Subject: servo motor for our feed axes

We build machine tools, lease them out and pay for every repair ourselves. For the feed axes we need an AC servo motor, 5,000 a year. Some will drive a ball screw through a coupling, others a toothed belt.

It should give 4.4 kW continuously at 1500 rpm, 67 N m while an axis accelerates, and 2000 rpm for rapid moves under light load. It must also turn evenly at a few rpm. Our drives supply three phases at 380 V, with 10 A continuously and 25 A at peak. They need 10,000 counts a turn and commutation signals, as differential pairs on 5 V. The belt pulls with 1470 N across the shaft, 34.5 mm ahead of the mounting face, and the screw adds up to 490 N along it, either way. Under both, the bearings should last 20,000 hours.

The machine's face is 180 mm square, with a 114.3 mm recess for a pilot 3.2 mm high and four M12 bolts on a 200 mm circle, put in from the motor's side. Pulleys and couplings take a shaft end 35 mm across that reaches 65 mm from the face, with a 10 x 8 key and an M8 end thread. Nothing may stand out beyond the square at the sides or below. The sockets may rise 165 mm above the shaft's centre line, and a service door closes 300 mm behind the face. Our cables come from above, with round plugs: shell size 32 with four contacts, and size 28 with fifteen. The limit on mass is 30 kg.

Coolant and chips reach the motor, so we ask for IP65. It works in air up to 40 °C and is stored down to -20 °C. Our fitters change the feedback unit at the machine, and bearings and shaft seal in a workshop with a press and hand tools.

You are a motor works that assembles by hand in small batches. Tooling has to suit this one frame at this volume.

The designer's answer:

**What the feed axis asks**

1. *Torque constant.* 4.4 kW at 1500 rpm is 4400 / 157 = 28 N m, which at 10 A asks for 2.8 N m/A. The 2000 rpm pull the other way: at 2.7 N m/A the line back EMF is 2.7 x 209 / 1.73 = 326 V hot, and about 360 V with cold magnets. At 2.8 it would be some 373 V, which leaves 7 V of the 380. I take 2.7 for now, which gives 27 N m; the missing 1 N m stays open, with a question to the buyer below.

2. *Bearing loads.* The bearings' middles lie 25 and 196 behind the face. The belt puts 1470 x 230.5 / 171 = 1.98 kN on the front one and 0.51 kN on the rear. The rotor's weight adds about 50 N in front.

**Torque inside a 180 square**

3. *Active size.* The rotor is 102 over its magnets and the stack 105 long. At 27 N m the shear in the gap is 27 / (2π x 0.0515² x 0.105) = 15 kPa, moderate for a motor without a fan.

4. *Winding.* Twelve slots, ten poles and one coil on each tooth. The end turns stand 13.2 beyond the stack. Overlapping coils would span a 40 mm pole pitch and cross one another, which takes more copper outside the stack and leaves less room for leads and splice. Each coil has 32 turns of two 1.06 wires, with four coils in series to a phase.

5. *Smoothness.* Twelve slots and ten poles cog every 6 degrees. Two rows of magnets, 3 degrees apart, oppose the main ripple. Skewed slots would do the same, but twist every liner and coil. Nibs on the rotor sheets place the magnets, and a 0.3 glass-fibre band holds them, which leaves a gap of 0.7.

**Heat out, coolant kept out**

6. *No fan.* A phase has 128 x 0.28 = 36 m of wire, 0.52 ohm at 140 °C, so the copper loses 3 x 10² x 0.52 = 156 W. Iron loss at 125 Hz comes on top and has still to be worked out; housing and flange must carry off both. A fan and cowl would add some 60 behind, past the door, and one more part to repair.

7. *Extruded housing.* Aluminium 6063-T6, 179 across and 185 long. The section brings its grooves and eight screw channels with it. A cast barrel at 1.5 degrees of draft loses 185 x tan 1.5° = 4.8 a side, where only 7 stand over the 165 bore. The corners are cut back so that M12 cap heads, 18 across, pass the shield with 0.5 to spare.

8. *Stator held by shrinking alone.* Hot aluminium outgrows the steel by 0.0019 a kelvin, so a sliding fit would come loose, and set screws would pierce a sealed wall. The sheets are 0.25 over the bore. At 100 °C 0.10 is left: 41 MPa of hoop stress in a 5.9 wall presses with 2.9 MPa and, at a friction of 0.1, holds about 1300 N m. At the sides, the grooves beside the plain bands are only 2 deep to keep that wall.

9. *Seals.* A 40 x 60 x 7 lip seal sits in the flange. O-rings close the flange, shield and cover joints, squeezed by a fifth. Three gaskets, 1 thick in seats 0.8 deep, lie under the sockets and the connector base, whose corners pull down metal to metal.

**A shaft that stays put in front**

10. *Bearings.* The front one locates, so heat moves the shaft at the encoder's end and not at the coupling. It has to pass the 40 seal surface, and the next standard bore is 45: a 6209. With 0.61 kN along the shaft, washer included, its equivalent load is 0.56 x 2.03 + 1.97 x 0.61 = 2.34 kN. From a rating of 33.2 kN follow about 32,000 h at 1500 rpm. A 6206 floats at the rear against a 120 N wave washer; an O-ring in its seat keeps the ring from creeping.

11. *Shaft.* C45. Bending at the 35 end's root is 1470 x 29.8 / 4209 = 10 MPa, and 67 N m adds 8 MPa of shear. Tripled for notches, the two make 52 MPa against some 250 in fatigue, so the mating sizes decide the diameters, not strength.

**Feedback and leads that a fitter can reach**

12. *Encoder.* A bought, closed optical unit with 2500 lines, four counts each. A bare disc on the motor's shaft would share its float and growth. This one has its own bearings, a taper with one M4 screw, and a spring tether on two M3 screws. The tether's slots give 16 degrees, 80 electrical, for setting zero.

13. *Leads.* Three leads of 2.5 mm² leave the rear end turns through a rubber-lined window to the power socket. A moulded guard shuts them off from the rotor. The earth contact leads by 2, and its wire ends on bare housing metal. The encoder's fifteen wires run round its can with slack, so that the cover lifts off before the plug is pulled.

**Making 5,000 a year**

- Housing: sawn from extrusion; the seats of flange, stator and shield are bored in one chucking, which keeps the gap even.
- Flange and shield: A356, gravity die cast. They carry bearings and have thick hubs; 1.2 of stock lies on turned faces.
- Encoder cover and connector base: A380, die cast, with walls of about 3.5.
- Stator and rotor sheets: 1.05 million of each, so progressive dies, from strip with bonding varnish.
- Shaft: turned, milled, hardened under the seal, ground.
- End insulators and lead guard: moulded PBT-GF30. Liners: aramid paper, die cut and folded hot. Wedges: sawn from pultruded profile.
- Balance rings: turned. Bearing retainer: stamped and plated. Dust cap: moulded LDPE. Label: blanked from aluminium sheet.
- Base gasket: moulded for its collar. The two socket gaskets: die cut.
- Bought: magnets, wire, bearings, seals, circlips, keys, encoder, sockets, screws.

**Assembly**

1. Bond the stator sheets in packs of 15 and stack them. Fit liners and insulators, wind, push in the wedges, connect, varnish.
2. Heat a housing of the stator's size group to 200 °C and lower it over the stator to its shoulder.
3. Fit earth terminal, connector base and power socket. Draw the leads' slack back through the open rear, lace it, and fit the guard.
4. Press the shaft into the rotor core, glue and band the magnets, balance, fit the rear bearing.
5. Clamp the front bearing in the flange, press in the rotor, then fit circlip and lip seal from the front.
6. Guide rotor and flange into the stator on a fixture; the magnets pull hard. Close the rear with the shield.
7. Fit the encoder, hold the rotor with winding current, turn the can to zero, tighten the tether, close the cover.

For service, two tapped ears let the cover's own screws jack it off, and two notches take a lever under the shield.

**Check against the brief**

- 4.4 kW: missed by 4 %. 27 N m at 10 A is 4.24 kW. Question to the buyer: can the drives weaken the field at 2000 rpm? Then 34 turns a coil, at 2.87 N m/A, give 28.7 N m, but 382 V when cold; a trial coil must show that they fit the slot. Until then the model keeps 32.
- 67 N m: to be tested, likely missed. 2.7 x 25 = 67.5 before saturation, which may take only 0.7 %; 34 turns would give 71.7.
- 2000 rpm: to be tested. About 20 V is left with cold magnets.
- Even running: to be tested.
- 10,000 counts, signals, plugs, mounting face and shaft end: met, with 4 x 2500 counts; six pairs on 5 V; shells 32 with 4 contacts and 28 with 15, facing up; 180 square, pilot 114.3 x 3.2, four M12 on 200; 35 x 65, key 10 x 8, M8.
- Bearings, 20,000 h: fatigue life met, with 24,000 h even at 2000 rpm; grease life to be tested.
- Room: met, with 262 of 300 behind the face, 145.6 of 165 above the centre line, and nothing outside the square at the sides or below.
- Mass: met, 25.5 of 30 kg.
- IP65: to be tested.
- 40 °C: to be tested. I estimate the slot's middle at under 145 °C, for class F insulation; this has to be confirmed once the iron loss is worked out. The loosest stator, 0.16 tight, would hold only about 100 N m if the housing reached 100 °C. So stacks are sorted at 165.26 and bores at 165.02, and large goes with large, small with small; the loosest is then 0.18 tight and holds about 370.
- -20 °C: to be tested. The tightest stator, at 0.32, would put an estimated 163 MPa on the thinnest wall, against a yield of 170. Hence the sheet's close limits, -0.05 / +0.07. Pairing makes it 0.30 and 155 MPa. Grooves and screw holes raise that locally; how far must be worked out before the test.
- Feedback unit changed at the machine: access met. The taper grips, and its hub has no thread for a jacking screw yet; the encoder's maker must add one. Setting zero takes a current source and a test lead; to be tested.
- Bearings and seal in the workshop: met for the seal, missed for the bearings. The rotor needs a guide fixture, and the encoder has to come off and be set to zero again. We supply a copy of the fixture from step 6, which keeps fingers out of the magnets' pull, and the current source and test lead. Question to the buyer: can his workshops work with these?
- Tooling for this volume: not costed; dies, moulds and fixtures have to be priced against 5,000 a year before any is ordered.

Protection of the winding from heat is missed: no socket pin is free for a thermistor, so the drive's overload trip alone guards the copper. Under packed chips the winding could burn without tripping it. Before release the encoder cable's screen must move to the plug's shell and leave its contact to a thermistor in reinforced insulation, which returns through the encoder's 0 V, and the cabinet must trip on it. Question to the buyer: can his cables and cabinets be changed so? We still have to work out a way for its wires through guard and shield, and a plug of their own so that shield and cover still come off. The model doesn't have this yet: it still has the screen on its contact, and lacks the thermistor with its wires, their way through and their plug.

design.py (build123d, millimetres) builds the pieces and their assembly, and ends with product, the parts list, where each made piece names the folder of its shop programs. Its other words: bodies: what moves as one, the first standing still; joins: how the copies of a body hold; joints: a tree, each at 0 in the pose drawn; flexible: thin and springy; cables: drawn only; order: each copy with the way it comes from, and how far; show: about six seconds of the product at work; stands: false if it is held, hung or bolted down; mounted: what a wall, door or bench holds; yearly: how many are made in a year; spec: the ratings, loads, sizes and flows of such a product; drives: what moves each axis; tolerances: datums, sizes and fits that matter, by piece. Part 1 of 2:

FILE: design.py
"""AC servo motor, 180 mm frame, 4.4 kW at 1500 rpm, 380 V, with an optical encoder under its rear cover.

The motor's own frame: Z runs along the shaft from the flange face to the rear, Y points up.
"""

import math

from build123d import *


# ---------------------------------------------------------------- fits
PAINT_DRAFT = 1.5  # degrees, on the outer walls of the castings
CORE_DRAFT = 3  # degrees, in their pockets
CAST_STOCK = 1.2  # a side, on faces of flange and shield that are turned
DIE_STOCK = 0.5  # the same on cover and base
LEAD_IN = 0.5
SPIGOT_PLAY, SPIGOT_GRADE = 0.01, "h6"  # on the diameter of the two spigots that centre the rotor; with the stator shrunk in, their seats are a transition fit, and the screws draw them home
COVER_PLAY = 0.08  # on the diameter of the cover's spigot
SEAT_GRIP, FRONT_SEAT_BAND, REAR_SEAT_BAND = 0.01, [-0.008, 0.003], [-0.008, 0.001]  # k5 bearing seats
KEY_GRIP = 0.02  # P9 keyways
CORE_GRIP = 0.05  # rotor sheets on the shaft
RING_GRIP = 0.1  # balance rings on the shaft; half of it is left when they are hot
SHRINK_GRIP = 0.25  # stator sheets in the housing, which goes on at 200 C; 0.1 of it is left at 100 C, and holds 1300 N m
STATOR_BAND = [-0.05, 0.07]  # under and over, on the stator sheet's outside: its die is held to this, since only the shrink fit keeps the stack from turning
CORE_BAND = [-0.05, 0.03]  # the same in the rotor sheet's bore, so that the core is always tight and doesn't rock on its key
FLOAT_PLAY = 0.02  # the rear bearing slides in its H7 seat
GLUE_LINE = 0.05
CORD, CORD_GROOVE_W, CORD_GROOVE_H = 2, 2.8, 1.6  # greased O-rings, squeezed by a fifth
HOUSING_RING_D, COVER_RING_D = 158, 90  # their bores as sold: the grooves stretch them by 2.4 and 3.1 per cent
MOUTH_W, MOUTH_L = 0.9, 2.5  # the lead-in of 20 degrees that takes an O-ring into its bore

# ---------------------------------------------------------------- front flange: 180 servo face, pilot 114.3, four M12 bolts on 200
FRAME = 180
FLANGE_T, FLANGE_DIAGONAL, FLANGE_CORNER_R = 18, 233, 6
PILOT_D, PILOT_H, PILOT_PLAY = 114.3, 3.2, 0.02
MOUNT_CIRCLE, MOUNT_HOLE = 200, 13.5
POCKET_IN_R, POCKET_OUT_R, POCKET_RIB, POCKET_DEPTH, POCKET_RIM_R, POCKETS = 36, 44.5, 11, 2.5, 0.8, 3
TIE_CIRCLE, TIE_ANGLES = 186, [quarter + a for quarter in (0, 90, 180, 270) for a in (30, 60)]
TIE_D, TIE_L, TIE_HOLE, TIE_BORE, TIE_CORE, TIE_THREAD = 8, 25, 9, 14, 6.8, 23
FLANGE_SINK, SHIELD_SINK = 9, 4.5  # depth of the counterbores
FLANGE_WALL, RIB_T, FLANGE_RIBS = 6, 5, 8
SPIGOT_L, SPIGOT_IN_R, SPIGOT_GROOVE_AT = 9, 76.5, 3
SEAL_D, SEAL_OD, SEAL_W, SEAL_Z = 40, 60, 7, -0.7
SEAL_STOP_D, SEAL_STOP_T = 57, 1.5  # the front circlip passes it, and is spread behind it
FRONT_D, FRONT_OD, FRONT_W, FRONT_Z = 45, 85, 19, 15.5  # bearing 6209
FRONT_END = FRONT_Z + FRONT_W
RETAINER_NIP = 0.15  # the bearing stands so far out of its hub, and the retainer clamps it
FRONT_HUB_END = FRONT_END - RETAINER_NIP
FRONT_SHOULDER_D, FRONT_HUB_R = 76, 48
RETAINER_T, RETAINER_CIRCLE, RETAINER_EAR_R, RETAINER_SCREWS = 3, 98, 6.5, 4
RETAINER_D, RETAINER_L, RETAINER_HOLE, RETAINER_THREAD = 5, 12, 5.5, 11  # M5

# ---------------------------------------------------------------- housing
HOUSING_W, HOUSING_L, RELIEF_AT, RELIEF_FLOOR_R = 179, 185, 58.5, 88.5
HOUSING_END = FLANGE_T + HOUSING_L
GROOVE_W, GROOVE_H, GROOVE_PITCH, GROOVE_FIRST, RIB_TIP_R = 4, 3, 6.6, 13, 0.8
FIRST_GROOVE_H = 2  # beside the plain bands, where the wall that bears the shrink fit is thinnest
SIDE_GROOVES, TOP_GROOVES, RELIEF_GROOVES, RELIEF_GROOVE_FIRST = 7, 4, 2, 77
BORE_D, RAW_BORE_D, FRONT_RECESS_L = 165, 162, 11
WINDOW_D, WINDOW_Z = 18, 180  # for the motor leads
EARTH_X, EARTH_Z, EARTH_D, EARTH_L = -7, 162.5, 4, 8  # the earth screw, on bare metal inside the connector base
LABEL_L, LABEL_W, LABEL_T, LABEL_R, LABEL_Z = 82, 41, 0.3, 2, 97

# ---------------------------------------------------------------- stator: 12 slots, a coil on each tooth
SHEET_T, SHEETS, STACK_Z = 0.5, 210, 52
PACK_SHEETS = 15
STACK_L = SHEET_T * SHEETS
STACK_END = STACK_Z + STACK_L
SLOTS, STATOR_BORE, TOOTH_W = 12, 104, 15
SLOT_PITCH = 360 / SLOTS
STATOR_ANGLE = -SLOT_PITCH / 2  # a tooth stands on top, and behind it the notch by which the fixtures clock the stack
NOTCH_ANGLE, NOTCH_W, NOTCH_R, NOTCH_FLOOR = 90 - STATOR_ANGLE, 4, 0.5, 80.5
SLOT_MOUTH, SLOT_TOP, SLOT_FLOOR, SLOT_R = 3.5, 54.5, 72.5, 1.5
PEG_CIRCLE, PEG_HOLE, PEG_D, PEG_L = 154, 4, 3.8, 3
# liner and wedge are class F or better, of folded aramid paper and of pultruded glass polyester
LINER_T, LINER_PROUD, LINER_FOLD_R = 0.5, 2.5, 0.5
WEDGE_T, WEDGE_W, WEDGE_H, WEDGE_R = 1, 12.6, 16.7, 0.3
INSULATOR_OD, INSULATOR_T, INSULATOR_GAP, SADDLE_R = 160, 4, 0.4, 1.5
LINER_L, WEDGE_L = STACK_L + 2 * LINER_PROUD, STACK_L + 2 * INSULATOR_T
FENCE_R, FENCE_T, FENCE_H, HORN_H, MOULD_DRAFT = 75, 2.5, 15, 10, 1
COIL_IN, COIL_OUT, COIL_SPACE = 56, 69.8, 1.5  # along the tooth; half the gap that the winding needle needs between two coils
COIL_TURNS, COIL_WIRE = 32, 1.06  # two wires in hand
GUARD_H, GUARD_WALL, GUARD_BORE, GUARD_PLAY, GUARD_NOTCH = 26.5, 2, 105.2, 0.2, 19

# ---------------------------------------------------------------- rotor: 10 poles in two staggered rows
CORE_OD, CORE_SEAT_D = 94, 50
POLES, MAGNET_ROWS, MAGNET_T, MAGNET_ARC, STAGGER = 10, 2, 4, 32, 3
ROW_L, MAGNET_L = STACK_L / MAGNET_ROWS, 52  # the core is stacked to its length within one sheet, so that the magnets always have room
NIB_W, NIB_H, NIB_R = 3, 1, 0.3  # between the magnets, to place them
ROTOR_OD = CORE_OD + 2 * MAGNET_T
BAND_T = 0.3
RING_OD, RING_T, RING_WEB, RING_DISH_D = 100, 6.5, 4, 92
CORE_KEY = (14, 9, 100)  # DIN 6885 A: width, height, length
CORE_KEY_SINK, CORE_KEYWAY_H, KEYWAY_R = 5.5, 3.8, 0.5

# ---------------------------------------------------------------- shaft: end 35 x 65 with key DIN 6885 A 10 x 8 and centre hole DIN 332 D M8
SHAFT_D, SHAFT_OUT, SHAFT_PLAY = 35, 65, 0.01
SHOULDER_Z, SHOULDER_D, ROOT_R, SEAL_LEAD_L = -4.7, 39, 0.6, 2  # a hub that is drawn against the shoulder stays 1.5 off the pilot
END_TAP, END_THREAD, END_CONE_D = 8, 22, 9
KEY, KEY_SINK, KEY_Z, KEY_ANGLE = (10, 8, 51), 5, -34.5, -30
COLLAR_D, BACK_D, RELIEF_W, RELIEF_H = 56, 37, 2, 0.4
REAR_D, REAR_OD, REAR_W, REAR_Z = 30, 62, 16, 188  # bearing 6206
REAR_END = REAR_Z + REAR_W
BALL_PLAY = 0.04
CLIP_EDGE = 3.8  # of full shaft beyond a circlip's groove
FRONT_CLIP = dict(groove=42.5, slot=1.85, t=1.75, back=4.7, lug=6.7, hole=2.5, gap=5.6)  # DIN 471 45
REAR_CLIP = dict(groove=28.6, slot=1.6, t=1.5, back=3.5, lug=5, hole=2, gap=4)  # DIN 471 30
NECK_D, NECK_PROUD, HUB_TAP, HUB_THREAD, STUB_CONE_D = 20, 1, 4, 10, 5.5
STUB_D, STUB_TAPER, STUB_L, STUB_GAP = 9, 10, 12, 2  # the encoder's taper, 9 at 1:10, whose hub stays off the neck
WAVE_OD, WAVE_ID, WAVE_T, WAVE_H = 61.6, 52.3, 0.7, 2.8  # 5.5 high when free

# ---------------------------------------------------------------- rear shield
SHIELD_T, SHIELD_RELIEF_AT, SHIELD_FLOOR_R = 10, 59, 90.5
SHIELD_END = HOUSING_END + SHIELD_T
SHIELD_WALL, SHIELD_HUB_R, SHIELD_HUB_L, SHIELD_HOLE = 5, 38.5, 17, 48
COVER_SEAT_D, COVER_SEAT_L, COVER_SEAT_IN_R = 96, 8, 43
BOSS_D, BOSS_H = 11, 4
CREEP_RING_AT = 11.5  # from the rear bearing's front face: an O-ring in the seat keeps the floating ring from creeping when it is hot
PRY_W, PRY_H, PRY_FLOOR = 10, 2, 85.5  # two notches in the joint face, to lever the shield off

# ---------------------------------------------------------------- encoder cover
BODY_L = 262
COVER_L = BODY_L - SHIELD_END
COVER_R, COVER_WALL, COVER_EDGE_R = 51.5, 3.5, 6
COVER_CIRCLE, COVER_EAR_R, COVER_EAR_T = 114, 5, 5
COVER_SCREW_D, COVER_SCREW_L, COVER_HOLE, COVER_THREAD = 4, 12, 4.5, 9
JACK_ANGLES = (0, 180)  # two tapped ears, in which the cover's own screws jack it off its O-ring
TOWER_W, TOWER_L, TOWER_TOP, TOWER_EDGE_R = 41, 40, 87.3, 1.5
TOWER_ROOM = 33

# ---------------------------------------------------------------- sockets: round, flanged, shell sizes 32 (power) and 28 (encoder)
POWER_Z, SIGNAL_Z = 173, 232.5
# the barrels' coupling threads are left plain
POWER = dict(flange=41, holes=32, seat=45, barrel=34, insert=26, pin=3, cup=4, edge=1.5)
SIGNAL = dict(flange=38, holes=31, seat=44, barrel=32, insert=24, pin=1.5, cup=2, edge=0.6)
SOCKET_T, SOCKET_CORNER_R, BARREL_H, BARREL_WALL, INSERT_L, INSERT_TOP, CUP_L, PIN_H = 3, 3, 20, 3, 7, 2, 5, 15
POWER_PINS = [(-5, 5), (5, 5), (5, -5), (-5, -5)]  # earth, U, V, W
EARTH_PIN_H = PIN_H + 2  # it makes first and breaks last
SIGNAL_PINS = [(4.2 * (k - 2), 5.5 * row) for row in (1, 0, -1) for k in range(5)]
SOCKET_SCREW_D, SOCKET_HOLE, POWER_SCREW_L, SIGNAL_SCREW_L, POWER_THREAD, SIGNAL_THREAD = 3, 3.4, 35, 10, 6.2, 8
GASKET_T, GASKET_SQUEEZED = 1, 0.8  # each lies in a round seat of this depth, and the screws draw the corners outside it metal to metal
GASKET_PLAY, GASKET_SEAT_PLAY = 4, 0.6  # round the socket's insert, and in the seat
LINING_L, LINING_WALL, LUG_ROOM_L, LUG_ROOM_W = 11.5, 1.6, 21, 10
BASE_H, BASE_WALL, COLUMN_R, BASE_DRAFT, BASE_CORE_DRAFT = 26.6, 3.5, 3.5, 1, 2
CAP_D, CAP_RIM_D, CAP_RIM_T, CAP_H, CAP_WALL, PIP_D, PIP_H = 36.4, 39.5, 2.2, 15, 1, 6, 5.5
CAP_GRIP, CAP_PLAY, BEAD_AT, BEAD_W = 0.4, 0.1, 10.5, 1.5  # only a bead near the mouth grips the barrel, where the skirt gives: 15 to 35 N

# ---------------------------------------------------------------- encoder: a closed 48 mm unit with its own bearings, on a spring tether; from the shield's rear face
ENCODER_D, ENCODER_Z, ENCODER_H = 48, 4, 34
HUB_D, HUB_L, HUB_PLAY, HUB_SCREW_L, HUB_WELL_D = 14, 22, 0.1, 20, 8.5
TETHER_T, TETHER_Z, TETHER_R, TETHER_RING_W, TETHER_LEG_W, TETHER_FOOT_L, TETHER_FOOT_W = 0.3, 12, 29, 4.5, 10, 11, 20
TETHER_CIRCLE, TETHER_SWING, TETHER_SCREW_L, TETHER_THREAD = 70, 16, 6, 7  # its slots give 80 electrical degrees for setting zero
WAYS, WAY_PITCH, HEADER_W, HEADER_H, PLUG_H, PLUG_GRIP = 15, 1.25, 4.25, 4.2, 7.3, 0.04  # JST GH
HEADER_ANGLE, HEADER_R, HEADER_Z = -60, 23, 25.5
NECK_END = SHIELD_END + NECK_PROUD
HUB_Z, SHAFT_END = NECK_END + STUB_GAP, NECK_END + STUB_L

AXIS_H = FRAME / 2
MOTOR = Location(Plane(origin=(0, 0, AXIS_H), x_dir=(-1, 0, 0), z_dir=(0, 1, 0)))
ON_FLOOR = (Align.CENTER, Align.CENTER, Align.MIN)


def tan(degrees):
    return math.tan(math.radians(degrees))


def polar(r, degrees):
    return r * math.cos(math.radians(degrees)), r * math.sin(math.radians(degrees))


def square(side):
    return [(x * side / 2, y * side / 2) for x, y in ((1, 1), (-1, 1), (-1, -1), (1, -1))]


TIES = [polar(TIE_CIRCLE / 2, a) for a in TIE_ANGLES]
MOUNTS = [polar(MOUNT_CIRCLE / 2, a) for a in (45, 135, 225, 315)]
RETAINER_HOLES = [polar(RETAINER_CIRCLE / 2, k * 360 / RETAINER_SCREWS) for k in range(RETAINER_SCREWS)]
COVER_ANGLES = (45, 135, 225, 315)
COVER_HOLES, JACK_HOLES = ([polar(COVER_CIRCLE / 2, a) for a in angles] for angles in (COVER_ANGLES, JACK_ANGLES))
TETHER_HOLES = [polar(TETHER_CIRCLE / 2, a) for a in (0, 180)]
TAP_DRILL = {3: 2.5, 4: 3.3, 5: 4.2, 8: 6.8}
PITCH = {3: 0.5, 4: 0.7, 5: 0.8, 8: 1.25}
DRILL_POINT = 140


def outline(points, plane=Plane.XY):
    """A sketch through the corners (u, v) or (u, v, radius)."""
    with BuildSketch(plane) as sketch:
        with BuildLine():
            Polyline(*[p[:2] for p in points], close=True)
        make_face()
        for u, v, radius in (p for p in points if len(p) == 3):
            fillet(sketch.vertices().sort_by_distance((u, v, 0))[0], radius)
    return sketch.sketch


def half_section(points):
    """The same through (radius, z), to be revolved about Z."""
    return outline(points, Plane.XZ)


def drill_depth(size, thread):
    """The full diameter of a tap drill goes this deep."""
    return thread + 1.6 * PITCH[size]


def tapped_hole(size, thread):
    """A blind thread, from z = 0 down, with the rest of its drilled hole."""
    core, deep = TAP_DRILL[size] / 2, drill_depth(size, thread)
    with BuildPart() as hole:
        revolve(half_section([(0, 0), (size / 2, 0), (size / 2, -thread), (core, -thread), (core, -deep), (0, -deep - core / tan(DRILL_POINT / 2))]), Axis.Z)
    return hole.part


def spigot(d, length, foot, way, play=SPIGOT_PLAY):
    """(radius, z) along a spigot with its O-ring groove and lead-in, from its foot at z = foot toward way (1 or -1)."""
    r, root = (d - play) / 2, d / 2 - CORD_GROOVE_H
    steps = [(r, 0), (r, SPIGOT_GROOVE_AT), (root, SPIGOT_GROOVE_AT), (root, SPIGOT_GROOVE_AT + CORD_GROOVE_W), (r, SPIGOT_GROOVE_AT + CORD_GROOVE_W), (r, length - LEAD_IN), (r - LEAD_IN, length)]
    return [(radius, foot + way * z) for radius, z in steps]


def rib(inner, outer, floor, top):
    """A radial rib along X, with draft, standing from floor to top."""
    root = RIB_T / 2 + abs(top - floor) * tan(CORE_DRAFT) / 2
    tip = RIB_T - root
    with BuildPart() as web:
        extrude(outline([(-root, floor), (root, floor), (tip, top, 1), (-tip, top, 1)], Plane.YZ.offset(inner)), outer - inner, dir=(1, 0, 0))
    return web.part


# ================================================================ front flange
FLANGE_BORES = [  # (radius, z), from the pilot's face to the hub's end
    (SEAL_OD / 2 + LEAD_IN, -PILOT_H), (SEAL_OD / 2, -PILOT_H + 3 * LEAD_IN), (SEAL_OD / 2, SEAL_Z + SEAL_W), (SEAL_STOP_D / 2, SEAL_Z + SEAL_W),
    (SEAL_STOP_D / 2, SEAL_Z + SEAL_W + SEAL_STOP_T), (FRONT_SHOULDER_D / 2, SEAL_Z + SEAL_W + SEAL_STOP_T), (FRONT_SHOULDER_D / 2, FRONT_Z),
    (FRONT_OD / 2, FRONT_Z), (FRONT_OD / 2, FRONT_HUB_END - LEAD_IN), (FRONT_OD / 2 + LEAD_IN, FRONT_HUB_END)]
FLANGE_FACE = [((PILOT_D - PILOT_PLAY) / 2 - LEAD_IN, -PILOT_H), ((PILOT_D - PILOT_PLAY) / 2, -PILOT_H + LEAD_IN), ((PILOT_D - PILOT_PLAY) / 2, 0)]
FLANGE_SPIGOT = spigot(BORE_D, SPIGOT_L, FLANGE_T, 1)


def front_flange_casting():
    """The flange as it leaves its die, parted at the front face."""
    s, lean = CAST_STOCK, tan(CORE_DRAFT)
    back, rim, hub = FLANGE_T + s, FLANGE_T + SPIGOT_L + s, FRONT_HUB_END + s
    stop = SEAL_Z + SEAL_W + SEAL_STOP_T + s
    with BuildPart() as casting:
        with BuildSketch(Plane.XY.offset(-s)) as plate:
            Rectangle(FRAME, FRAME)
            Circle(FLANGE_DIAGONAL / 2, mode=Mode.INTERSECT)
            fillet(plate.vertices(), FLANGE_CORNER_R)
        extrude(amount=back + s, taper=PAINT_DRAFT)
        # pilot, spigot and bearing hub
        revolve(half_section([(0, -PILOT_H), (PILOT_D / 2 + s, -PILOT_H), (PILOT_D / 2 + s + PILOT_H * lean, 0), (BORE_D / 2 + s + 4, FLANGE_T),
                              (BORE_D / 2 + s + 4, back), (BORE_D / 2 + s + 0.5, back, 2), (BORE_D / 2 + s, rim), (FRONT_HUB_R + 1, rim), (FRONT_HUB_R + 1, hub), (0, hub)]), Axis.Z)
        # the room for the end turns
        revolve(half_section([(FRONT_HUB_R, hub), (FRONT_HUB_R + (hub - FLANGE_WALL) * lean, FLANGE_WALL, 3), (SPIGOT_IN_R - (rim - FLANGE_WALL) * lean, FLANGE_WALL, 3),
                              (SPIGOT_IN_R, rim), (SPIGOT_IN_R, hub + 1), (FRONT_HUB_R, hub + 1)]), Axis.Z, mode=Mode.SUBTRACT)
        with PolarLocations(0, FLANGE_RIBS):
            add(rib(FRONT_HUB_R - 2, SPIGOT_IN_R + 2, FLANGE_WALL - 1, FLANGE_T))
        with BuildSketch(Plane.XY.offset(hub)):
            with Locations(RETAINER_HOLES):
                Circle(RETAINER_EAR_R - 1.5)
        extrude(amount=FLANGE_WALL - 1 - hub, taper=-CORE_DRAFT)
        # cored bores
        seal, seat, room = SEAL_OD / 2 - s, FRONT_OD / 2 - s, FRONT_SHOULDER_D / 2 - s
        revolve(half_section([(0, -PILOT_H), (seal, -PILOT_H), (seal - 0.4, SEAL_Z + SEAL_W - s), (SEAL_STOP_D / 2 - s, SEAL_Z + SEAL_W - s), (SEAL_STOP_D / 2 - s + 0.2, stop),
                              (room - 0.3, stop, 1), (room, FRONT_Z + s), (seat - 0.6, FRONT_Z + s, 1), (seat, hub), (0, hub)]), Axis.Z, mode=Mode.SUBTRACT)
        # three pockets in the pilot's face
        with BuildPart(mode=Mode.SUBTRACT) as pockets:
            with BuildSketch(Plane.XY.offset(-PILOT_H)) as mouths:
                Circle(POCKET_OUT_R)
                Circle(POCKET_IN_R, mode=Mode.SUBTRACT)
                with PolarLocations((POCKET_IN_R + POCKET_OUT_R) / 2, POCKETS, 180 / POCKETS):
                    Rectangle(2 * POCKET_RIB, POCKET_RIB, mode=Mode.SUBTRACT)
                fillet(mouths.vertices(), 2.5)
            extrude(amount=POCKET_DEPTH, taper=10)
            fillet(pockets.edges().group_by(Axis.Z)[-1], 1.5)
        fillet([edge for edge in casting.edges().group_by(Axis.Z)[0] if POCKET_IN_R - 1 < math.hypot(*tuple(edge @ 0.5)[:2]) < POCKET_OUT_R + 1], POCKET_RIM_R)
    return casting.part


def make_front_flange():
    far = FLANGE_DIAGONAL
    with BuildPart() as flange:
        add(front_flange_casting())
        revolve(half_section([*FLANGE_FACE, (far, 0), (far, -PILOT_H)]), Axis.Z, mode=Mode.SUBTRACT)
        revolve(half_section([(far, FLANGE_T), *FLANGE_SPIGOT, (SPIGOT_IN_R - 2, FLANGE_T + SPIGOT_L), (SPIGOT_IN_R - 2, FRONT_HUB_END), (0, FRONT_HUB_END), (0, far), (far, far)]), Axis.Z, mode=Mode.SUBTRACT)
        revolve(half_section([(0, -PILOT_H), *FLANGE_BORES, (0, FRONT_HUB_END)]), Axis.Z, mode=Mode.SUBTRACT)
        with Locations(Plane.YX):
            with Locations(MOUNTS):
                CounterSinkHole(MOUNT_HOLE / 2, MOUNT_HOLE / 2 + LEAD_IN, FLANGE_T + 1, 90)
            with Locations(TIES):
                CounterBoreHole(TIE_HOLE / 2, TIE_BORE / 2, FLANGE_SINK, FLANGE_T + 1)
                CounterSinkHole(TIE_BORE / 2, TIE_BORE / 2 + LEAD_IN, FLANGE_SINK, 90)
        with Locations([(x, y, FRONT_HUB_END) for x, y in RETAINER_HOLES]):
            add(tapped_hole(RETAINER_D, RETAINER_THREAD), mode=Mode.SUBTRACT)
    return flange.part


def make_bearing_retainer():
    with BuildPart() as retainer:
        with BuildSketch() as plate:
            Circle(FRONT_HUB_R)
            with Locations(RETAINER_HOLES):
                Circle(RETAINER_EAR_R + 1)
            fillet([v for v in plate.vertices() if abs(v.Y) > 1e-6], 4)
            Circle(FRONT_SHOULDER_D / 2, mode=Mode.SUBTRACT)
            with Locations(RETAINER_HOLES):
                Circle(RETAINER_HOLE / 2, mode=Mode.SUBTRACT)
        extrude(amount=RETAINER_T)
    return retainer.part


# ================================================================ housing; its origin lies in its front face
def cross(width, relief, floor, inside_r):
    """The motor's outline: a square with four corner reliefs, whose floors lie on a circle."""
    with BuildSketch() as shape:
        Circle(floor)
        Rectangle(width, width, mode=Mode.INTERSECT)
        Rectangle(width, 2 * relief)
        Rectangle(2 * relief, width)
        fillet([v for v in shape.vertices() if abs(math.hypot(v.X, v.Y) - floor) < 1e-6 and min(abs(v.X), abs(v.Y)) > relief / 2], inside_r)
        fillet([v for v in shape.vertices() if math.hypot(v.X, v.Y) > floor + 10], 1.5)
    return shape.sketch


def housing_section():
    """The extruded section, with its grooves and eight screw channels."""
    rows = [side * (GROOVE_FIRST + k * GROOVE_PITCH) for k in range(SIDE_GROOVES) for side in (-1, 1)]
    ledges = [side * (RELIEF_GROOVE_FIRST + k * GROOVE_PITCH) for k in range(RELIEF_GROOVES) for side in (-1, 1)]
    faces = [(HOUSING_W / 2, rows[2:], rows[-2 * TOP_GROOVES:]), (RELIEF_AT, ledges, ledges)]
    with BuildSketch() as section:
        add(cross(HOUSING_W, RELIEF_AT, RELIEF_FLOOR_R, 3))
        plain = section.vertices()
        with GridLocations(HOUSING_W + GROOVE_W - 2 * FIRST_GROOVE_H, 2 * GROOVE_FIRST, 2, 2):
            Circle(GROOVE_W / 2, mode=Mode.SUBTRACT)
        with Locations([(side * at, y) for at, upright, _ in faces for y in upright for side in (-1, 1)]):
            SlotOverall(2 * GROOVE_H, GROOVE_W, mode=Mode.SUBTRACT)
        with Locations([(x, side * at) for at, _, level in faces for x in level for side in (-1, 1)]):
            SlotOverall(2 * GROOVE_H, GROOVE_W, rotation=90, mode=Mode.SUBTRACT)
        known = {(round(v.X, 3), round(v.Y, 3)) for v in plain}
        tips = [v for v in section.vertices() if (round(v.X, 3), round(v.Y, 3)) not in known and any(abs(abs(c) - at) < 1e-6 for c in (v.X, v.Y) for at, _, _ in faces)]
        fillet(tips, RIB_TIP_R)
        Circle(RAW_BORE_D / 2, mode=Mode.SUBTRACT)
        with Locations(TIES):
            Circle(TIE_CORE / 2, mode=Mode.SUBTRACT)
    return section.sketch


def bore_mouth(d):
    """(radius, depth from the end face) along the lead-in of a bore that takes an O-ring."""
    return [(d / 2 + MOUTH_W, 0), (d / 2, MOUTH_L)]


HOUSING_BORE = [  # (radius, z), from the rear face: the seat of shield and stator, the stator's shoulder, and the flange's seat
    *[(r, HOUSING_L - z) for r, z in bore_mouth(BORE_D)], (BORE_D / 2, STACK_Z - FLANGE_T), (RAW_BORE_D / 2, STACK_Z - FLANGE_T),
    (RAW_BORE_D / 2, FRONT_RECESS_L), (BORE_D / 2, FRONT_RECESS_L), *bore_mouth(BORE_D)[::-1]]
HOUSING_TOP = Plane(origin=(0, HOUSING_W / 2, -FLANGE_T), x_dir=(1, 0, 0), z_dir=(0, 1, 0))


def make_housing():
    with BuildPart() as housing:
        extrude(housing_section(), HOUSING_L, dir=(0, 0, 1))
        revolve(half_section([(0, HOUSING_L), *HOUSING_BORE, (0, 0)]), Axis.Z, mode=Mode.SUBTRACT)
        with Locations([(x, y, z) for x, y in TIES for z in (0, HOUSING_L - TIE_THREAD)]):
            Cylinder(TIE_D / 2, TIE_THREAD, align=ON_FLOOR, mode=Mode.SUBTRACT)
        with Locations(HOUSING_TOP):
            with Locations((0, -WINDOW_Z)):
                Hole(WINDOW_D / 2, HOUSING_W / 4)
            with Locations((EARTH_X, -EARTH_Z)):
                Hole(EARTH_D / 2, HOUSING_W / 4)
            with Locations([(x, y - POWER_Z) for x, y in square(POWER["holes"])]):
                add(tapped_hole(SOCKET_SCREW_D, POWER_THREAD), mode=Mode.SUBTRACT)
    return housing.part


def make_label():
    with BuildPart() as label:
        with BuildSketch():
            RectangleRounded(LABEL_W, LABEL_L, LABEL_R)
        extrude(amount=LABEL_T)
    return label.part


# ================================================================ rear shield; its origin lies in the joint with the housing
SPRING_SEAT = REAR_END + WAVE_H - HOUSING_END
REAR_SEAT_R = (REAR_OD + FLOAT_PLAY) / 2
SHIELD_BORES = [(REAR_SEAT_R + LEAD_IN, -SHIELD_HUB_L), (REAR_SEAT_R, -SHIELD_HUB_L + LEAD_IN), (REAR_SEAT_R, SPRING_SEAT), (SHIELD_HOLE / 2, SPRING_SEAT),
                (SHIELD_HOLE / 2, SHIELD_T - LEAD_IN), (SHIELD_HOLE / 2 + LEAD_IN, SHIELD_T)]
CREEP_Z = REAR_Z + CREEP_RING_AT - HOUSING_END
SHIELD_SPIGOT = spigot(BORE_D, SPIGOT_L, 0, -1)
COVER_SPIGOT = spigot(COVER_SEAT_D, COVER_SEAT_L, SHIELD_T, 1, COVER_PLAY)


def rear_shield_casting():
    """The shield as it leaves its die, parted at the joint face."""
    s, lean = CAST_STOCK, tan(CORE_DRAFT)
    back, rim, hub, collar, floor = SHIELD_T + s, -SPIGOT_L - s, -SHIELD_HUB_L, SHIELD_T + COVER_SEAT_L + s, SHIELD_T - SHIELD_WALL
    with BuildPart() as casting:
        extrude(cross(FRAME, SHIELD_RELIEF_AT, SHIELD_FLOOR_R, 3).moved(Pos(0, 0, -s)), back + s, taper=PAINT_DRAFT)
        revolve(half_section([(0, hub), (SHIELD_HUB_R + 1, hub), (SHIELD_HUB_R + 1, rim), (BORE_D / 2 + s, rim), (BORE_D / 2 + s + 0.5, -s, 2), (BORE_D / 2 + s + 4, -s),
                              (BORE_D / 2 + s + 4, back), (COVER_SEAT_D / 2 + s + 0.5, back, 2), (COVER_SEAT_D / 2 + s, collar), (0, collar)]), Axis.Z)
        revolve(half_section([(SHIELD_HUB_R, hub), (SHIELD_HUB_R + (floor - hub) * lean, floor, 3), (SPIGOT_IN_R - (floor - rim) * lean, floor, 3),
                              (SPIGOT_IN_R, rim), (SPIGOT_IN_R, hub - 1), (SHIELD_HUB_R, hub - 1)]), Axis.Z, mode=Mode.SUBTRACT)
        with PolarLocations(0, FLANGE_RIBS):
            add(rib(SHIELD_HUB_R - 2, SPIGOT_IN_R + 2, floor + 1, -2))
        with BuildSketch(Plane.XY.offset(-BOSS_H)):
            with Locations(COVER_HOLES):
                Circle(BOSS_D / 2)
        extrude(amount=BOSS_H + floor + 1, taper=-CORE_DRAFT)
        seat, hole = REAR_OD / 2 - s, SHIELD_HOLE / 2 - s
        revolve(half_section([(0, hub), (seat, hub), (seat - 0.6, SPRING_SEAT - s, 1), (hole - 0.4, SPRING_SEAT - s), (hole, back),
                              (COVER_SEAT_IN_R - s - 0.5, back, 1), (COVER_SEAT_IN_R - s, collar), (0, collar)]), Axis.Z, mode=Mode.SUBTRACT)
    return casting.part


def make_rear_shield():
    far, collar = FLANGE_DIAGONAL, SHIELD_T + COVER_SEAT_L
    with BuildPart() as shield:
        add(rear_shield_casting())
        revolve(half_section([(far, 0), *SHIELD_SPIGOT, (SPIGOT_IN_R - 2, -SPIGOT_L), (SPIGOT_IN_R - 2, -far), (far, -far)]), Axis.Z, mode=Mode.SUBTRACT)
        revolve(half_section([(0, -SHIELD_HUB_L), *SHIELD_BORES, (COVER_SEAT_IN_R, SHIELD_T), (COVER_SEAT_IN_R, collar), *COVER_SPIGOT[::-1], (far, SHIELD_T), (far, far), (0, far)]), Axis.Z, mode=Mode.SUBTRACT)
        with Locations((0, 0, CREEP_Z)):
            Cylinder(REAR_SEAT_R + CORD_GROOVE_H, CORD_GROOVE_W, mode=Mode.SUBTRACT)
        with Locations([(x, y, SHIELD_T) for x, y in TIES]):
            CounterBoreHole(TIE_HOLE / 2, TIE_BORE / 2, SHIELD_SINK, SHIELD_T + 1)
        with Locations([(x, y, SHIELD_T) for x, y in COVER_HOLES]):
            add(tapped_hole(COVER_SCREW_D, COVER_THREAD), mode=Mode.SUBTRACT)
        with Locations([(x, y, SHIELD_T) for x, y in TETHER_HOLES]):
            add(tapped_hole(SOCKET_SCREW_D, TETHER_THREAD), mode=Mode.SUBTRACT)
        with BuildSketch():
            with PolarLocations(PRY_FLOOR + PRY_W, 2, 90):
                SlotOverall(2 * PRY_W, PRY_W)
        extrude(amount=PRY_H, mode=Mode.SUBTRACT)
    return shield.part


# ================================================================ encoder cover; its origin lies in its joint face
COVER_PAD = Plane(origin=(0, TOWER_TOP, SIGNAL_Z - SHIELD_END), x_dir=(1, 0, 0), z_dir=(0, 1, 0))
COVER_BORE = [*bore_mouth(COVER_SEAT_D), (COVER_SEAT_D / 2, COVER_SEAT_L + 1)]


def socket_room(side, holes, plane):
    """A square opening that leaves a column in each corner for a socket's screws."""
    with BuildSketch(plane) as room:
        Rectangle(side, side)
        with Locations(square(holes)):
            Circle(COLUMN_R, mode=Mode.SUBTRACT)
        fillet(room.vertices(), 2.5)
    return room.sketch


def cover_room():
    """The inside of the drum, as the core forms it."""
    r, deep = COVER_SEAT_D / 2 - DIE_STOCK, COVER_L - COVER_WALL
    with BuildPart() as room:
        revolve(half_section([(0, -DIE_STOCK), (r, -DIE_STOCK), (r - deep * tan(PAINT_DRAFT), deep, COVER_EDGE_R - COVER_WALL), (0, deep)]), Axis.Z)
    return room.part


def tower_room(outside=1):
    """The way for the encoder wires, as the slide forms it; it begins so far outside the pad."""
    mouth, ledge = socket_room(TOWER_ROOM, SIGNAL["holes"], COVER_PAD.offset(DIE_STOCK)), COVER_SEAT_L + 2
    with BuildPart() as room:
        extrude(mouth, -TOWER_TOP / 2 - 4, taper=BASE_DRAFT)
        extrude(mouth, outside)
        # the drum's wall runs on under the tower, so that the O-ring has its seat all round
        revolve(half_section([(0, 0), (COVER_R, 0), (COVER_R, ledge), (0, ledge + COVER_R * tan(CORE_DRAFT))]), Axis.Z, mode=Mode.SUBTRACT)
    return room.part


def encoder_cover_casting():
    mouth = Plane.XY.offset(-DIE_STOCK)
    top = TOWER_TOP + DIE_STOCK / 2 + (TOWER_L + DIE_STOCK) * tan(BASE_DRAFT)
    with BuildPart() as casting:
        extrude(outline([(-TOWER_W / 2, 0), (TOWER_W / 2, 0), (TOWER_W / 2, top, TOWER_EDGE_R), (-TOWER_W / 2, top, TOWER_EDGE_R)], mouth), TOWER_L + DIE_STOCK, taper=BASE_DRAFT)
        fillet(casting.faces().sort_by(Axis.Z)[-1].edges(), 1)
        revolve(half_section([(0, -DIE_STOCK), (COVER_R, -DIE_STOCK), (COVER_R - COVER_L * tan(PAINT_DRAFT), COVER_L, COVER_EDGE_R), (0, COVER_L)]), Axis.Z)
        with BuildSketch(mouth):
            with Locations([Rot(0, 0, a) * Pos(COVER_CIRCLE / 2 - COVER_EAR_R, 0) for a in COVER_ANGLES + JACK_ANGLES]):
                SlotCenterToCenter(2 * COVER_EAR_R, 2 * COVER_EAR_R)
        extrude(amount=COVER_EAR_T + DIE_STOCK, taper=CORE_DRAFT)
        add(cover_room(), mode=Mode.SUBTRACT)
        add(tower_room(), mode=Mode.SUBTRACT)
    return casting.part


def make_encoder_cover():
    with BuildPart() as cover:
        add(encoder_cover_casting())
        split(bisect_by=Plane.XY, keep=Keep.TOP)
        split(bisect_by=COVER_PAD, keep=Keep.BOTTOM)
        revolve(half_section([(0, 0), *COVER_BORE, (0, COVER_BORE[-1][1])]), Axis.Z, mode=Mode.SUBTRACT)
        with Locations([(x, y, COVER_EAR_T) for x, y in COVER_HOLES]):
            Hole(COVER_HOLE / 2, COVER_EAR_T)
        with Locations([(x, y, COVER_EAR_T) for x, y in JACK_HOLES]):
            Hole(COVER_SCREW_D / 2, COVER_EAR_T)
        with Locations(COVER_PAD):
            Hole(SIGNAL["seat"] / 2, GASKET_SQUEEZED)
            with Locations(square(SIGNAL["holes"])):
                add(tapped_hole(SOCKET_SCREW_D, SIGNAL_THREAD), mode=Mode.SUBTRACT)
    return cover.part


# ================================================================ connector base, gaskets, cap
BASE_FOOT = Plane.XY.offset(-DIE_STOCK)


def connector_base_room():
    """The way for the motor leads, as the core forms it."""
    with BuildPart() as room:
        extrude(socket_room(POWER["flange"] - 2 * BASE_WALL + 1, POWER["holes"], BASE_FOOT), BASE_H + 2 * DIE_STOCK, taper=BASE_CORE_DRAFT)
    return room.part


def connector_base_casting():
    with BuildPart() as casting:
        with BuildSketch(BASE_FOOT):
            RectangleRounded(POWER["flange"] + 0.5, POWER["flange"] + 0.5, SOCKET_CORNER_R)
        extrude(amount=BASE_H + 2 * DIE_STOCK, taper=BASE_DRAFT)
        add(connector_base_room(), mode=Mode.SUBTRACT)
    return casting.part


def make_connector_base():
    with BuildPart() as base:
        add(connector_base_casting())
        split(bisect_by=Plane.XY, keep=Keep.TOP)
        split(bisect_by=Plane.XY.offset(BASE_H), keep=Keep.BOTTOM)
        with Locations(Plane.YX, Plane.XY.offset(BASE_H)):
            Hole(POWER["seat"] / 2, GASKET_SQUEEZED)
        with Locations([(x, y, BASE_H) for x, y in square(POWER["holes"])]):
            Hole(SOCKET_HOLE / 2)
    return base.part


def gasket_outline(socket):
    """It seals inside the four screws, which locate it by its notches."""
    with BuildSketch() as shape:
        Rectangle(socket["flange"], socket["flange"])
        Circle((socket["seat"] - GASKET_SEAT_PLAY) / 2, mode=Mode.INTERSECT)
        with Locations(square(socket["holes"])):
            Circle(SOCKET_HOLE / 2, mode=Mode.SUBTRACT)
    return shape.sketch


def gasket(socket):
    with BuildPart() as sheet:
        extrude(gasket_outline(socket), GASKET_T)
        Hole((socket["insert"] + GASKET_PLAY) / 2)
    return sheet.part


def make_base_gasket():
    """Its collar lines the housing's window, so that the leads rub on no edge; an opening leaves the housing bare for the earth terminal."""
    r, bore, lean = WINDOW_D / 2, WINDOW_D / 2 - LINING_WALL, LINING_L * tan(MOULD_DRAFT)
    with BuildPart() as sheet:
        extrude(gasket_outline(POWER), GASKET_T)
        with Locations((0, POWER_Z - WINDOW_Z, -LINING_L)):
            Cone(r - lean, r, LINING_L, align=ON_FLOOR)
            Cone(bore + lean, bore, LINING_L, align=ON_FLOOR, mode=Mode.SUBTRACT)
            Hole(bore)
        with BuildSketch():
            with Locations((EARTH_X + (LUG_ROOM_L - LUG_ROOM_W) / 2, POWER_Z - EARTH_Z)):
                SlotOverall(LUG_ROOM_L, LUG_ROOM_W)
        extrude(amount=GASKET_T, mode=Mode.SUBTRACT)
    return sheet.part


def make_power_gasket():
    return gasket(POWER)


def make_encoder_gasket():
    return gasket(SIGNAL)


def make_dust_cap():
    """Its origin lies on the rim of the socket's barrel."""
    bore, grip, mouth, under = (POWER["barrel"] + CAP_PLAY) / 2, (POWER["barrel"] - CAP_GRIP) / 2, CAP_WALL - CAP_H, CAP_WALL - CAP_RIM_T
    with BuildPart() as cap:
        revolve(half_section([
            (0, PIP_H), (PIP_D / 2 - CAP_WALL - 0.1, PIP_H, 1), (PIP_D / 2 - CAP_WALL + 0.1, 0, 1), (bore, 0, 0.5),
            (bore + 0.15, BEAD_W - BEAD_AT), (grip, -BEAD_AT), (grip + 0.03, -BEAD_AT - BEAD_W), (bore + 0.15, mouth),
            (CAP_D / 2 - 0.15, mouth, 0.4), (CAP_D / 2, under, 0.4), (CAP_RIM_D / 2, under), (CAP_RIM_D / 2 - 0.1, CAP_WALL, 1.2), (PIP_D / 2 + 0.1, CAP_WALL, 0.8),
            (PIP_D / 2 - 0.1, CAP_WALL + PIP_H, 2), (0, CAP_WALL + PIP_H)]), Axis.Z)
    return cap.part


# ================================================================ stator
def slot_corners(inset=0.0):
    """A slot that lies along X, as (x, y) of its upper half: at the shoulder and at the floor."""
    half = math.radians(SLOT_PITCH / 2)
    return [(x, x * math.tan(half) - (TOOTH_W / 2 + inset) / math.cos(half)) for x in (SLOT_TOP + inset, SLOT_FLOOR - inset)]


def both_halves(upper):
    """Corners over the X axis, led in by their mirror images."""
    return [(x, -y, *r) for x, y, *r in upper] + upper[::-1]


def slot_outline():
    (x0, y0), (x1, y1) = slot_corners()
    return both_halves([(STATOR_BORE / 2 - 2, SLOT_MOUTH / 2), (x0, SLOT_MOUTH / 2), (x0, y0), (x1, y1, SLOT_R)])


PEG_HOLES = [polar(PEG_CIRCLE / 2, a) for a in (45, 135, 225, 315)]
NOTCH = [(NOTCH_FLOOR, -NOTCH_W / 2, NOTCH_R), (BORE_D / 2 + 1, -NOTCH_W / 2), (BORE_D / 2 + 1, NOTCH_W / 2), (NOTCH_FLOOR, NOTCH_W / 2, NOTCH_R)]


def make_stator_lamination():
    with BuildPart() as sheet:
        with BuildSketch():
            Circle((BORE_D + SHRINK_GRIP) / 2)
            Circle(STATOR_BORE / 2, mode=Mode.SUBTRACT)
            with PolarLocations(0, SLOTS):
                add(outline(slot_outline()), mode=Mode.SUBTRACT)
            with Locations(PEG_HOLES):
                Circle(PEG_HOLE / 2, mode=Mode.SUBTRACT)
            with PolarLocations(0, 1, NOTCH_ANGLE):
                add(outline(NOTCH), mode=Mode.SUBTRACT)
        extrude(amount=SHEET_T)
    return sheet.part


def make_slot_liner():
    """It lines the floor and flanks of a slot, and turns in under the tooth tips as far as the slot's mouth; its origin lies on the motor's axis."""
    (shoulder, floor), (inner_shoulder, inner_floor) = slot_corners(), slot_corners(LINER_T)
    outer = [(SLOT_TOP, SLOT_MOUTH / 2), (*shoulder, LINER_FOLD_R + LINER_T), (*floor, SLOT_R)]
    inner = [(SLOT_TOP + LINER_T, SLOT_MOUTH / 2), (*inner_shoulder, LINER_FOLD_R), (*inner_floor, SLOT_R - LINER_T)]
    with BuildPart() as liner:
        extrude(outline(both_halves(outer) + both_halves(inner)[::-1]), LINER_L, dir=(0, 0, 1))
    return liner.part


def make_slot_wedge():
    """A T: its bar laps the liner's two returns and shuts the slot, and its web parts the two coils; its origin lies on the motor's axis."""
    foot, half = SLOT_TOP + LINER_T, WEDGE_T / 2
    upper = [(foot, WEDGE_W / 2, WEDGE_R), (foot + WEDGE_T, WEDGE_W / 2, WEDGE_R), (foot + WEDGE_T, half, WEDGE_R), (foot + WEDGE_H, half, WEDGE_R)]
    with BuildPart() as wedge:
        extrude(outline(both_halves(upper)), WEDGE_L, dir=(0, 0, 1))
    return wedge.part


def make_end_insulator():
    """It lies on an end of the stack: a saddle and a horn for each coil, and a fence round them all."""
    teeth = PolarLocations(0, SLOTS, SLOT_PITCH / 2).local_locations
    with BuildPart() as insulator:
        with BuildSketch() as plate:
            Circle(INSULATOR_OD / 2)
            Circle(STATOR_BORE / 2 + INSULATOR_GAP, mode=Mode.SUBTRACT)
            with PolarLocations(0, SLOTS):
                add(outline(slot_outline()), mode=Mode.SUBTRACT)
        extrude(amount=INSULATOR_T)
        # the saddles' edges are bevelled where the wire bends over them
        for side in (-1, 1):
            edge = [(side * y, z) for y, z in ((TOOTH_W / 2 - SADDLE_R / 2, INSULATOR_T), (TOOTH_W / 2 + 1, INSULATOR_T), (TOOTH_W / 2 + 1, INSULATOR_T - SADDLE_R / 2 - 1))]
            with BuildPart(mode=Mode.PRIVATE) as bevel:
                extrude(outline(edge, Plane.YZ.offset(COIL_IN - LEAD_IN)), COIL_OUT - COIL_IN + 2 * LEAD_IN, dir=(1, 0, 0))
            with Locations(teeth):
                add(bevel.part, mode=Mode.SUBTRACT)
        with BuildSketch(Plane.XY.offset(INSULATOR_T)) as horns:
            Circle(SLOT_TOP - 0.1)
            Circle(STATOR_BORE / 2 + INSULATOR_GAP + 0.1, mode=Mode.SUBTRACT)
            with PolarLocations(STATOR_BORE / 2, SLOTS):
                Rectangle(SLOT_MOUTH * 3, SLOT_MOUTH + 2, mode=Mode.SUBTRACT)
            fillet(horns.vertices(), 0.6)
        extrude(amount=HORN_H - INSULATOR_T, taper=MOULD_DRAFT)
        lean = (FENCE_H - INSULATOR_T) * tan(MOULD_DRAFT)
        revolve(half_section([(FENCE_R, INSULATOR_T), (FENCE_R + FENCE_T, INSULATOR_T), (FENCE_R + FENCE_T - lean, FENCE_H), (FENCE_R + lean, FENCE_H)]), Axis.Z)
        chamfer(insulator.edges().group_by(Axis.Z)[-1], LEAD_IN)
        with Locations([(x, y, -PEG_L) for x, y in PEG_HOLES]):
            Cone(PEG_D / 2 - 0.2, PEG_D / 2, PEG_L, align=ON_FLOOR)
    return insulator.part


GUARD_SKIRT_R = FENCE_R + FENCE_T + GUARD_PLAY / 2
GUARD_LEAN = GUARD_H * tan(MOULD_DRAFT)


def lead_guard_room():
    """The channel for the leads, and the notch by which they leave it, as the core forms them."""
    inner, deep = GUARD_BORE / 2 + GUARD_WALL, GUARD_H - GUARD_WALL
    with BuildPart() as room:
        revolve(half_section([(inner, 0), (GUARD_SKIRT_R + LEAD_IN, 0), (GUARD_SKIRT_R, LEAD_IN), (GUARD_SKIRT_R - GUARD_LEAN, deep, 1), (inner + GUARD_LEAN, deep, 1)]), Axis.Z)
        half = GUARD_NOTCH / 2
        extrude(outline([(-half - GUARD_LEAN, 0), (half + GUARD_LEAN, 0), (half, deep, 1), (-half, deep, 1)], Plane.XZ.offset(-FENCE_R + GUARD_WALL)), GUARD_NOTCH, dir=(0, 1, 0))
    return room.part


def make_lead_guard():
    """A hood over the rear end turns, which shuts leads, links and star point off from the rotor.
    It stands on the insulator's horns, is centred by its fence and clocked by the window's lining; the shield's spigot keeps it on."""
    bore, rim = GUARD_BORE / 2, GUARD_SKIRT_R + GUARD_WALL
    with BuildPart() as guard:
        revolve(half_section([(bore, 0), (rim, 0), (rim - GUARD_LEAN, GUARD_H, GUARD_WALL), (bore + GUARD_LEAN, GUARD_H, GUARD_WALL)]), Axis.Z)
        add(lead_guard_room(), mode=Mode.SUBTRACT)
    return guard.part


COIL_CORE = TOOTH_W / 2 + LINER_T


def coil_build(x):
    """How thick the winding lies on the tooth, at x along it."""
    return x * tan(SLOT_PITCH / 2) - COIL_SPACE - COIL_CORE


def make_coil():
    """The turns are drawn as their envelope; its origin lies on the motor's axis, in the middle of the stack."""
    wide, long = 2 * COIL_CORE, STACK_L + 2 * INSULATOR_T
    with BuildPart() as coil:
        for x in (COIL_IN, COIL_OUT):
            with BuildSketch(Plane.YZ.offset(x)):
                RectangleRounded(wide + 2 * coil_build(x), long + 2 * coil_build(x), SADDLE_R + coil_build(x))
        loft(ruled=True)
        with BuildSketch(Plane.YZ.offset(COIL_IN)):
            RectangleRounded(wide, long, SADDLE_R)
        extrude(amount=COIL_OUT - COIL_IN, mode=Mode.SUBTRACT)
    return coil.part


# ================================================================ rotor
def rotor_keyway():
    top = CORE_SEAT_D / 2 + CORE_KEYWAY_H
    half = CORE_KEY[0] / 2 + 0.02
    return [(CORE_SEAT_D / 4, -half), (top, -half, 0.4), (top, half, 0.4), (CORE_SEAT_D / 4, half)]


def make_rotor_lamination():
    """Its nibs stand half the stagger off the keyway; the sheets of the rear row are turned over, and so give the other half."""
    with BuildPart() as sheet:
        with BuildSketch():
            Circle(CORE_OD / 2)
            with PolarLocations(CORE_OD / 2, POLES, 180 / POLES + STAGGER / 2):
                RectangleRounded(2 * NIB_H, NIB_W, NIB_R)
            Circle(CORE_SEAT_D / 2, mode=Mode.SUBTRACT)
            add(outline(rotor_keyway()), mode=Mode.SUBTRACT)
        extrude(amount=SHEET_T)
    return sheet.part


RING_BORE_R = (CORE_SEAT_D + CORE_GRIP - RING_GRIP) / 2
RING_BORE = [(RING_DISH_D / 2, RING_T), (RING_DISH_D / 2, RING_WEB), (RING_BORE_R + LEAD_IN, RING_WEB), (RING_BORE_R, RING_WEB - LEAD_IN), (RING_BORE_R, LEAD_IN), (RING_BORE_R + LEAD_IN, 0)]


def make_balance_ring():
    """It closes an end of the rotor; balancing putty goes inside its rim."""
    with BuildPart() as ring:
        revolve(half_section([*RING_BORE, (RING_OD / 2, 0), (RING_OD / 2, RING_T - LEAD_IN), (RING_OD / 2 - LEAD_IN, RING_T)]), Axis.Z)
    return ring.part


def make_magnet():
    with BuildPart() as magnet:
        with BuildSketch(Plane.XZ):
            with Locations((CORE_OD / 2 + GLUE_LINE, 0)):
                Rectangle(MAGNET_T - GLUE_LINE, MAGNET_L, align=(Align.MIN, Align.CENTER))
        revolve(axis=Axis.Z, revolution_arc=MAGNET_ARC)
    return magnet.part

def tube(bore, outside, length):
    with BuildPart() as ring:
        with BuildSketch():
            Circle(outside / 2)
            Circle(bore / 2, mode=Mode.SUBTRACT)
        extrude(amount=length)
    return ring.part


def make_magnet_band():
    return tube(ROTOR_OD, ROTOR_OD + 2 * BAND_T, STACK_L)


COLLAR_END = STACK_Z - RING_WEB
CORE_SEAT_END = STACK_END + RING_WEB + 2
SHAFT_RADII = dict(end=(SHAFT_D - SHAFT_PLAY) / 2, seal=SEAL_D / 2, front=(FRONT_D + SEAT_GRIP) / 2, core=(CORE_SEAT_D + CORE_GRIP) / 2, rear=(REAR_D + SEAT_GRIP) / 2)
FRONT_SEAT_Z = FRONT_Z - FRONT_CLIP["slot"] - CLIP_EDGE
REAR_SEAT_END = REAR_END + REAR_CLIP["slot"] + CLIP_EDGE
SHAFT_GROOVES = [  # (floor diameter, from, to): two circlip grooves, and reliefs for the grinding wheel
    (FRONT_CLIP["groove"], FRONT_Z - FRONT_CLIP["slot"], FRONT_Z), (FRONT_D - 2 * RELIEF_H, FRONT_END - RELIEF_W, FRONT_END),
    (CORE_SEAT_D - 2 * RELIEF_H, COLLAR_END, COLLAR_END + RELIEF_W / 2), (REAR_D - 2 * RELIEF_H, REAR_Z, REAR_Z + RELIEF_W), (REAR_CLIP["groove"], REAR_END, REAR_END + REAR_CLIP["slot"])]


def stub_radius(z):
    return (STUB_D - (z - HUB_Z) / STUB_TAPER) / 2


def shaft_steps(stock=0.0):
    """(radius, z) along the shaft: from the drive end to the collar, and from the encoder's end to the collar. The seats may carry stock for grinding."""
    r, c, s = {seat: radius + stock for seat, radius in SHAFT_RADII.items()}, LEAD_IN, LEAD_IN + stock
    front = [(r["end"] - s, -SHAFT_OUT), (r["end"], s - SHAFT_OUT), (r["end"], SHOULDER_Z, ROOT_R), (SHOULDER_D / 2 + stock, SHOULDER_Z), (r["seal"], SHOULDER_Z + SEAL_LEAD_L),
             (r["seal"], FRONT_SEAT_Z), (r["front"] - s, FRONT_SEAT_Z), (r["front"], FRONT_SEAT_Z + s), (r["front"], FRONT_END), (COLLAR_D / 2 - c, FRONT_END), (COLLAR_D / 2, FRONT_END + c)]
    rear = [(stub_radius(SHAFT_END) - c, SHAFT_END), (stub_radius(SHAFT_END - s) + stock, SHAFT_END - s), (stub_radius(NECK_END) + stock, NECK_END),
            (NECK_D / 2 - c, NECK_END), (NECK_D / 2, NECK_END - c), (NECK_D / 2, REAR_SEAT_END),
            (r["rear"] - s, REAR_SEAT_END), (r["rear"], REAR_SEAT_END - s), (r["rear"], REAR_Z), (BACK_D / 2 - c, REAR_Z), (BACK_D / 2, REAR_Z - c), (BACK_D / 2, CORE_SEAT_END, 2),
            (r["core"] - s, CORE_SEAT_END), (r["core"], CORE_SEAT_END - 3 * s), (r["core"], COLLAR_END), (COLLAR_D / 2 - c, COLLAR_END), (COLLAR_D / 2, COLLAR_END - c)]
    return front, rear


def key_seat(diameter, sink, z):
    """The floor of a keyway on the shaft's +X side, with its length along the shaft."""
    return Plane(origin=(diameter / 2 - sink, 0, z), x_dir=(0, 0, 1), z_dir=(1, 0, 0))


KEY_SEATS = [(key_seat(SHAFT_D, KEY_SINK, KEY_Z), KEY), (key_seat(CORE_SEAT_D, CORE_KEY_SINK, STACK_Z + STACK_L / 2), CORE_KEY)]


def make_shaft():
    front, rear = shaft_steps()
    with BuildPart() as shaft:
        revolve(half_section([(0, -SHAFT_OUT), *front, *rear[::-1], (0, SHAFT_END)]), Axis.Z)
        for floor, z0, z1 in SHAFT_GROOVES:
            with Locations((0, 0, z0)):
                add(tube(floor, COLLAR_D + 1, z1 - z0), mode=Mode.SUBTRACT)
        for seat, (width, height, length) in KEY_SEATS:
            with BuildPart(mode=Mode.SUBTRACT) as keyway:
                with BuildSketch(seat):
                    SlotOverall(length, width - KEY_GRIP)
                extrude(amount=height)
                fillet(keyway.faces().sort_by(Axis.X)[0].edges(), KEYWAY_R)
        for end, size, thread, cone in ((Plane.YX.offset(SHAFT_OUT), END_TAP, END_THREAD, END_CONE_D), (Plane.XY.offset(SHAFT_END), HUB_TAP, HUB_THREAD, STUB_CONE_D)):
            with Locations(end):
                add(tapped_hole(size, thread), mode=Mode.SUBTRACT)
                Cone(0, cone / 2, cone / 2 / tan(30), align=(Align.CENTER, Align.CENTER, Align.MAX), mode=Mode.SUBTRACT)
    return shaft.part


# ================================================================ encoder, a bought unit; the origin of its body and tether lies in the shield's rear face
PLUG_L = (WAYS + 1) * WAY_PITCH
HEADER_SEAT = Rot(0, 0, HEADER_ANGLE) * Location(Plane(origin=(HEADER_R, 0, HEADER_Z), x_dir=(0, 0, 1), z_dir=(1, 0, 0)))


def make_encoder_body():
    """Its can, with the header on its side; bearings, disc, lamp and board inside are left undrawn. The hub's screw lies deep in a well."""
    bore, well, top = (HUB_D + HUB_PLAY) / 2, HUB_Z - SHIELD_END + HUB_L + LEAD_IN, ENCODER_Z + ENCODER_H
    with BuildPart() as body:
        revolve(half_section([(bore, ENCODER_Z), (ENCODER_D / 2, ENCODER_Z), (ENCODER_D / 2, top, 1), (HUB_WELL_D / 2, top), (HUB_WELL_D / 2, well), (bore, well)]), Axis.Z)
        with Locations(HEADER_SEAT):
            Box(PLUG_L + 2, HEADER_W, HEADER_H, align=ON_FLOOR)
            with Locations((0, 0, 1)):
                Box(PLUG_L, HEADER_W - 1.2, HEADER_H, align=ON_FLOOR, mode=Mode.SUBTRACT)
                with Locations((0, HEADER_W / 2)):
                    Box(1.5, 2, HEADER_H, align=ON_FLOOR, mode=Mode.SUBTRACT)  # the key's slot
    return body.part


def make_encoder_hub():
    """The encoder's hollow shaft, which one screw draws tight on the taper; its origin lies in its mouth."""
    with BuildPart() as hub:
        revolve(half_section([(stub_radius(HUB_Z), 0), (HUB_D / 2, 0), (HUB_D / 2, HUB_L), (COVER_HOLE / 2, HUB_L), (COVER_HOLE / 2, STUB_L), (stub_radius(HUB_Z + STUB_L), STUB_L)]), Axis.Z)
    return hub.part
